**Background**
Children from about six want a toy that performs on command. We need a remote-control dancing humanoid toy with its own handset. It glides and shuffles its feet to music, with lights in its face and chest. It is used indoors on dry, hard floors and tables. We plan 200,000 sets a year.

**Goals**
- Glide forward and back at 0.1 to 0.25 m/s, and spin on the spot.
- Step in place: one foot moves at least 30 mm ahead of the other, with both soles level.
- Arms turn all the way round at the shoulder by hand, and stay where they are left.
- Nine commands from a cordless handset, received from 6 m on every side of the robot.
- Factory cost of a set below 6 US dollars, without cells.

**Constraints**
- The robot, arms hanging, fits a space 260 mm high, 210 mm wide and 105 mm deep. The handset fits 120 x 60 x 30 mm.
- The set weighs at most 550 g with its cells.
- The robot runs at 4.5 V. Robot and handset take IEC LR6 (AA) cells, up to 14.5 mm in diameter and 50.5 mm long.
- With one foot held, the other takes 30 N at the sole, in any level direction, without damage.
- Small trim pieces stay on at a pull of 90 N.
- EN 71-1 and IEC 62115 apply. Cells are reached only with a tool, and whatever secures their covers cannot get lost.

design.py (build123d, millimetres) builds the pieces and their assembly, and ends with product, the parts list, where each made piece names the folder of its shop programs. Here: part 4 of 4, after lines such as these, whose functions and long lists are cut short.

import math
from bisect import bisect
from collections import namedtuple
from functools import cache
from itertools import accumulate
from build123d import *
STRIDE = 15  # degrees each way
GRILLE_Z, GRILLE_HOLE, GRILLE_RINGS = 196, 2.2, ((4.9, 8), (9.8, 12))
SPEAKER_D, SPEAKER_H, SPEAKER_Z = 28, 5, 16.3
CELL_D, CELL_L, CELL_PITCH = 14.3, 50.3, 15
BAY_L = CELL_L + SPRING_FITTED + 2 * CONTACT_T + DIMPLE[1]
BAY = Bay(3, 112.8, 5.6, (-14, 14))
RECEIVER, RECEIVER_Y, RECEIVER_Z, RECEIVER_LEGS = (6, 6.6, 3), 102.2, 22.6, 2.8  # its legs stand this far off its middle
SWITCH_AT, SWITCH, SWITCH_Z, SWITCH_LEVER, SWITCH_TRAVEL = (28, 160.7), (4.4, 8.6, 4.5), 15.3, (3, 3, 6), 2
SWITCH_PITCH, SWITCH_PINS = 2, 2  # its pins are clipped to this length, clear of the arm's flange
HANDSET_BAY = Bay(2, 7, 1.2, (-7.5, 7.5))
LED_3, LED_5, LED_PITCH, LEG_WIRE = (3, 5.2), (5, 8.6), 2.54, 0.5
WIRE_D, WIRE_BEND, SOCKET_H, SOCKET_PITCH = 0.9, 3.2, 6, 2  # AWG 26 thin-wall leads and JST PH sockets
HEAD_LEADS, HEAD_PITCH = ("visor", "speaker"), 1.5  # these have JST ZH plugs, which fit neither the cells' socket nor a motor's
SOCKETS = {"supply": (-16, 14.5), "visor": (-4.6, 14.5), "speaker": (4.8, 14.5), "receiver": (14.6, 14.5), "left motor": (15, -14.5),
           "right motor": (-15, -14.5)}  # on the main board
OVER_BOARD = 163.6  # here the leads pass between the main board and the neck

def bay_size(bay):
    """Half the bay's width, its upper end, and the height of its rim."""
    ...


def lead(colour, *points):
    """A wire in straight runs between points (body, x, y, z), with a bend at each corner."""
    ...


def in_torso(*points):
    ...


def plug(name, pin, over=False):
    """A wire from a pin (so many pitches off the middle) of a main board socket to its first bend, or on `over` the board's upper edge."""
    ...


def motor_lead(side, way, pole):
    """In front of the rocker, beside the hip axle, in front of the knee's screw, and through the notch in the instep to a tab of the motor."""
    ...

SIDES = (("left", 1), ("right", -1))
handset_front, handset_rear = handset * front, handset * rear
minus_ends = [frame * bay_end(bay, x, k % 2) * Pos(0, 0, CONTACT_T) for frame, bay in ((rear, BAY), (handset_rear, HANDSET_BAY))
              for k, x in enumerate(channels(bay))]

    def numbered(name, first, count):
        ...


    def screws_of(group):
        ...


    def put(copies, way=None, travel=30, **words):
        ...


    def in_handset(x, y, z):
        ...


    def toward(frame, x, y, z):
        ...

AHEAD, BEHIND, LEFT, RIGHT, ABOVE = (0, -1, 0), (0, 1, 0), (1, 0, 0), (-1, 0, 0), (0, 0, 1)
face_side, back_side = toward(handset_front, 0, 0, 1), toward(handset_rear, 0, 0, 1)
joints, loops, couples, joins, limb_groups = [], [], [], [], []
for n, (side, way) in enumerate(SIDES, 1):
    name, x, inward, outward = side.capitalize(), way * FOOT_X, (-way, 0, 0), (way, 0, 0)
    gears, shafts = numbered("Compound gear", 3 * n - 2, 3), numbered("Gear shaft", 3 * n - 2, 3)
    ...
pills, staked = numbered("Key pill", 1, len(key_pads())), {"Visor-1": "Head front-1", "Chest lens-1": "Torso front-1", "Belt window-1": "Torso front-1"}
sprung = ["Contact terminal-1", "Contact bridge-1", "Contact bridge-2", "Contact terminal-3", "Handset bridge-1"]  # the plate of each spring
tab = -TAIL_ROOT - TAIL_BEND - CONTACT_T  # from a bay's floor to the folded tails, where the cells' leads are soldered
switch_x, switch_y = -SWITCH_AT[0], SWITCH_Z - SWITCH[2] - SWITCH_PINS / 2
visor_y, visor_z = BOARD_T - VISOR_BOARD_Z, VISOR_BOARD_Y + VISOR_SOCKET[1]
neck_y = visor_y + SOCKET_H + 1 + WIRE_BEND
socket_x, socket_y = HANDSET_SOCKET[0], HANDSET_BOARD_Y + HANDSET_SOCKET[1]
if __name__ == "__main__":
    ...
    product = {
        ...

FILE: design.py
        # Robot rail: 4.5 V from three AA cells, through a MOSFET against reversed cells, a 1.5 A resettable fuse and a power MOSFET; 1.5 A with both motors stalled.
        #   Slide switch: two orange leads, over the top of its prop and clear of the arm's spigot; it turns the power MOSFET on, and so cuts the whole rail when it is off.
        #   Left and right motor: a DRV8837 bridge each (1.8 A, with input pull-downs and dead time) behind a 0.25 A resettable fuse, 0.75 A stalled;
        #   a red and a black lead through hip, knee and instep. Speaker: a transistor on the controller's PWM output; two yellow leads through the neck.
        # Logic rail: 4.2 V behind a Schottky diode, 30 mA; 220 uF hold it up while the motors start.
        #   Chest LED: a controller output, on the main board. Belt receiver: a controller input; three leads from the buckle (OUT green, GND black, VS red), long enough to plug in with the chest held aside.
        #   Visor LED and crest receiver: a controller output and a second input; four leads through the neck.
        # Handset rail: 3 V from two AA cells through a MOSFET and a 0.2 A resettable fuse, 0.1 A while it sends; nine keys on the encoder's inputs, and the infrared LED on a transistor.
        # The leads' JST PH and ZH plugs go on once they are threaded, and hot-melt holds the motor leads at the instep; neither is drawn
        "cables": [
            lead("red", *plug("supply", 1.5, True), *in_torso((-CELL_PITCH, -2, OVER_BOARD), (-CELL_PITCH, BAY.floor + tab, BAY.y + BAY_L - 0.8))),
            lead("black", *plug("supply", 0.5, True), *in_torso((-16.6, 1.5, OVER_BOARD), (-12, 1.5, 145), (12, 1.5, 128),
                                                                (CELL_PITCH, BAY.floor + tab, BAY.y + 1.8))),
            lead("orange", *plug("supply", -0.5, True), *in_torso((-20, -3, OVER_BOARD), (-25.4, 3, 164.6), (switch_x + 0.4, switch_y, SWITCH_AT[1] + SWITCH_PITCH))),
            lead("orange", *plug("supply", -1.5, True), *in_torso((-24, -3, OVER_BOARD), (-26.2, 5, 162.4), (switch_x + 0.6, 8, 162),
                                                                   (switch_x + 0.6, switch_y, SWITCH_AT[1]))),
            *(motor_lead(side, way, pole) for side, way in SIDES for pole in (-1, 1)),
            *(lead("yellow", *plug("speaker", pin, True), *in_torso((3.4 + 2 * pin, 0, OVER_BOARD), (3.4 + 2 * pin, 0, 178),
                                                                    (3 * pin, SPEAKER_Z - 4.2, GRILLE_Z - 9.4))) for pin in (-0.5, 0.5)),
            *(lead(colour, *plug("visor", pin, True), *in_torso((1.3 * pin - 2.8, neck_y, OVER_BOARD), (1.3 * pin - 2.8, neck_y, 176),
                                                                (HEAD_PITCH * pin, neck_y, visor_z), (HEAD_PITCH * pin, visor_y, visor_z)))
              for colour, pin in (("red", -1.5), ("blue", -0.5), ("green", 0.5), ("black", 1.5))),
            *(lead(colour, *plug("receiver", pin), *in_torso((SOCKETS["receiver"][0] + 2 * pin, -14.6, 140 - pin), (2 * pin - 10, -14.6, 126 - pin),
                                                             (LED_PITCH * pin, -12.4, 114), (LED_PITCH * pin, -12.4, RECEIVER_Y + RECEIVER_LEGS),
                                                             (LED_PITCH * pin, 2.2 + RECEIVER[2] - RECEIVER_Z, RECEIVER_Y + RECEIVER_LEGS)))
              for colour, pin in (("red", -1), ("black", 0), ("green", 1))),
            *(lead(colour, *(in_handset(*at) for at in ((pin * CELL_PITCH, HANDSET_BAY.y + 1.8, HANDSET_BAY.floor + tab),
                                                        (0.8 * pin * CELL_PITCH + 2.4, 14, -1.8), (8 + 3 * pin, 22, -2.2),
                                                        (12 + 1.8 * pin, 42, -2.2), (18.2 + 1.4 * pin, 56, -1.6), (19 + 1.4 * pin, 63, 5),
                                                        (socket_x + 2 * pin + 4.5, socket_y - 1, 11.4 - 1.6 * pin),
                                                        (socket_x + 2 * pin, socket_y, SOCKET_H + 1), (socket_x + 2 * pin, socket_y, 0))))
              for colour, pin in (("black", -0.5), ("red", 0.5)))],
        "order": [
            *limb_groups,
            {"group": "legs", "steps": [put("Hip carrier-1"), put("Hip axle-1", LEFT, 50), put("Link rod-1", LEFT, 40), put("@left leg", LEFT, 35),
                                        put("@right leg", RIGHT, 35), put("Rocker-1", ABOVE, 10), put("Collar screw-1", ABOVE, 15)]},
            {"group": "visor light", "steps": [put("Visor board-1"), put("Blue LED-2", AHEAD), put("Crest receiver-1", BEHIND)]},
            {"group": "back of head", "steps": [put("Head rear-1"), put("Speaker-1", AHEAD)]},
            {"group": "head", "steps": [put("Head front-1"), put("Visor-1", AHEAD), put(["Ear cap-1", "Ear cap-2", "Crest-1"], BEHIND),
                                        put("@visor light", path=[[0, 2, 0], [0, 0, -4.2], [0, 30, 0]]), put(screws_of("visor board"), BEHIND),
                                        put("@back of head", BEHIND), put(screws_of("head"), BEHIND, 40)]},
            {"group": "controller", "steps": [put("Main board-1"), put("Blue LED-1", AHEAD)]},
            {"group": "chest", "steps": [put("Torso front-1"), put(["Chest lens-1", "Belt window-1"], AHEAD), put("Infrared receiver-1", BEHIND)]},
            {"group": "keys", "steps": [put("Key mat-1"), put(pills, back_side, 5)]},
            *({"group": f"contact {k}", "steps": [put(plate), put(f"Contact spring-{k}", toward(end, 0, 0, 1), 10)]}
              for k, (plate, end) in enumerate(zip(sprung, minus_ends), 1)),
            {"group": "sender", "steps": [put("Handset board-1"), put("Indicator LED-1", face_side), put("Infrared LED-1", back_side)]},
            {"group": "handset back", "steps": [put("Handset rear-1"), put("@contact 4", back_side), put("@contact 5", back_side),
                                                put("Contact terminal-4", back_side)]},
            {"group": "handset", "steps": [put("Handset front-1"), put("@keys", back_side), put("@sender", back_side),
                                           put("@handset back", back_side), put(numbered("Small screw", 1, 4), back_side),
                                           put(numbered("Cell", 4, 2), back_side), put("Small door washer-1", back_side),
                                           put("Handset door-1",
                                               turn={"at": list(in_handset(0, HANDSET_BAY.y - 1.5, bay_size(HANDSET_BAY)[2] + 0.7)[1:]),
                                                     "axis": [1, 0, 0], "angle": -4},
                                               path=[toward(handset_rear, 0, 1.6, 0), toward(handset_rear, 0, 0, 20)]),
                                           put("Small door screw-1", back_side)]},
            put("Torso rear-1"), *(put(f"@contact {k}", BEHIND) for k in (1, 2, 3)), put("Contact terminal-2", BEHIND),
            put(["Switch-1", "Switch lever-1"], AHEAD), put("@controller", AHEAD), put(screws_of("main board"), AHEAD),
            put("@legs", AHEAD, 70), put(screws_of("hip carrier"), AHEAD),
            put("@left arm", AHEAD, 50), put("@right arm", AHEAD, 50), put("@head", AHEAD, 60), put("@chest", AHEAD, 60),
            put(screws_of("torso"), BEHIND),
            put(numbered("Cell", 1, 3), BEHIND), put("Door washer-1", BEHIND),
            put("Battery door-1", turn={"at": [0, bay_size(BAY)[2] + 1, BAY.y + BAY_L + 1.5], "axis": [1, 0, 0], "angle": 5},
                path=[[0, 0, -1.6], [0, 20, 0]]), put("Door screw-1", BEHIND),
            put("@handset", LEFT)],
        "show": [{"move": {"power": SWITCH_TRAVEL, "left shoulder": -70, "right shoulder": 30}, "seconds": 0.8}, {"light": True, "seconds": 0.4},
                 *({"move": {"left hip": way * STRIDE, "roll": 35 * k}, "seconds": 0.7} for k, way in enumerate((-1, 1, -1, 1), 1)),
                 {"move": {"left hip": 0, "roll": 160, "left shoulder": -170, "right shoulder": -170}, "seconds": 1},
                 {"move": {"roll": 0, "left shoulder": 0, "right shoulder": 0}, "seconds": 1.2}],
        "spec": {"size": [None, None, 230], "grams": 450, "volts": 4.5}}  # the robot weighs 300 g and the five cells 115 g; the 35 g of the handset are an estimate
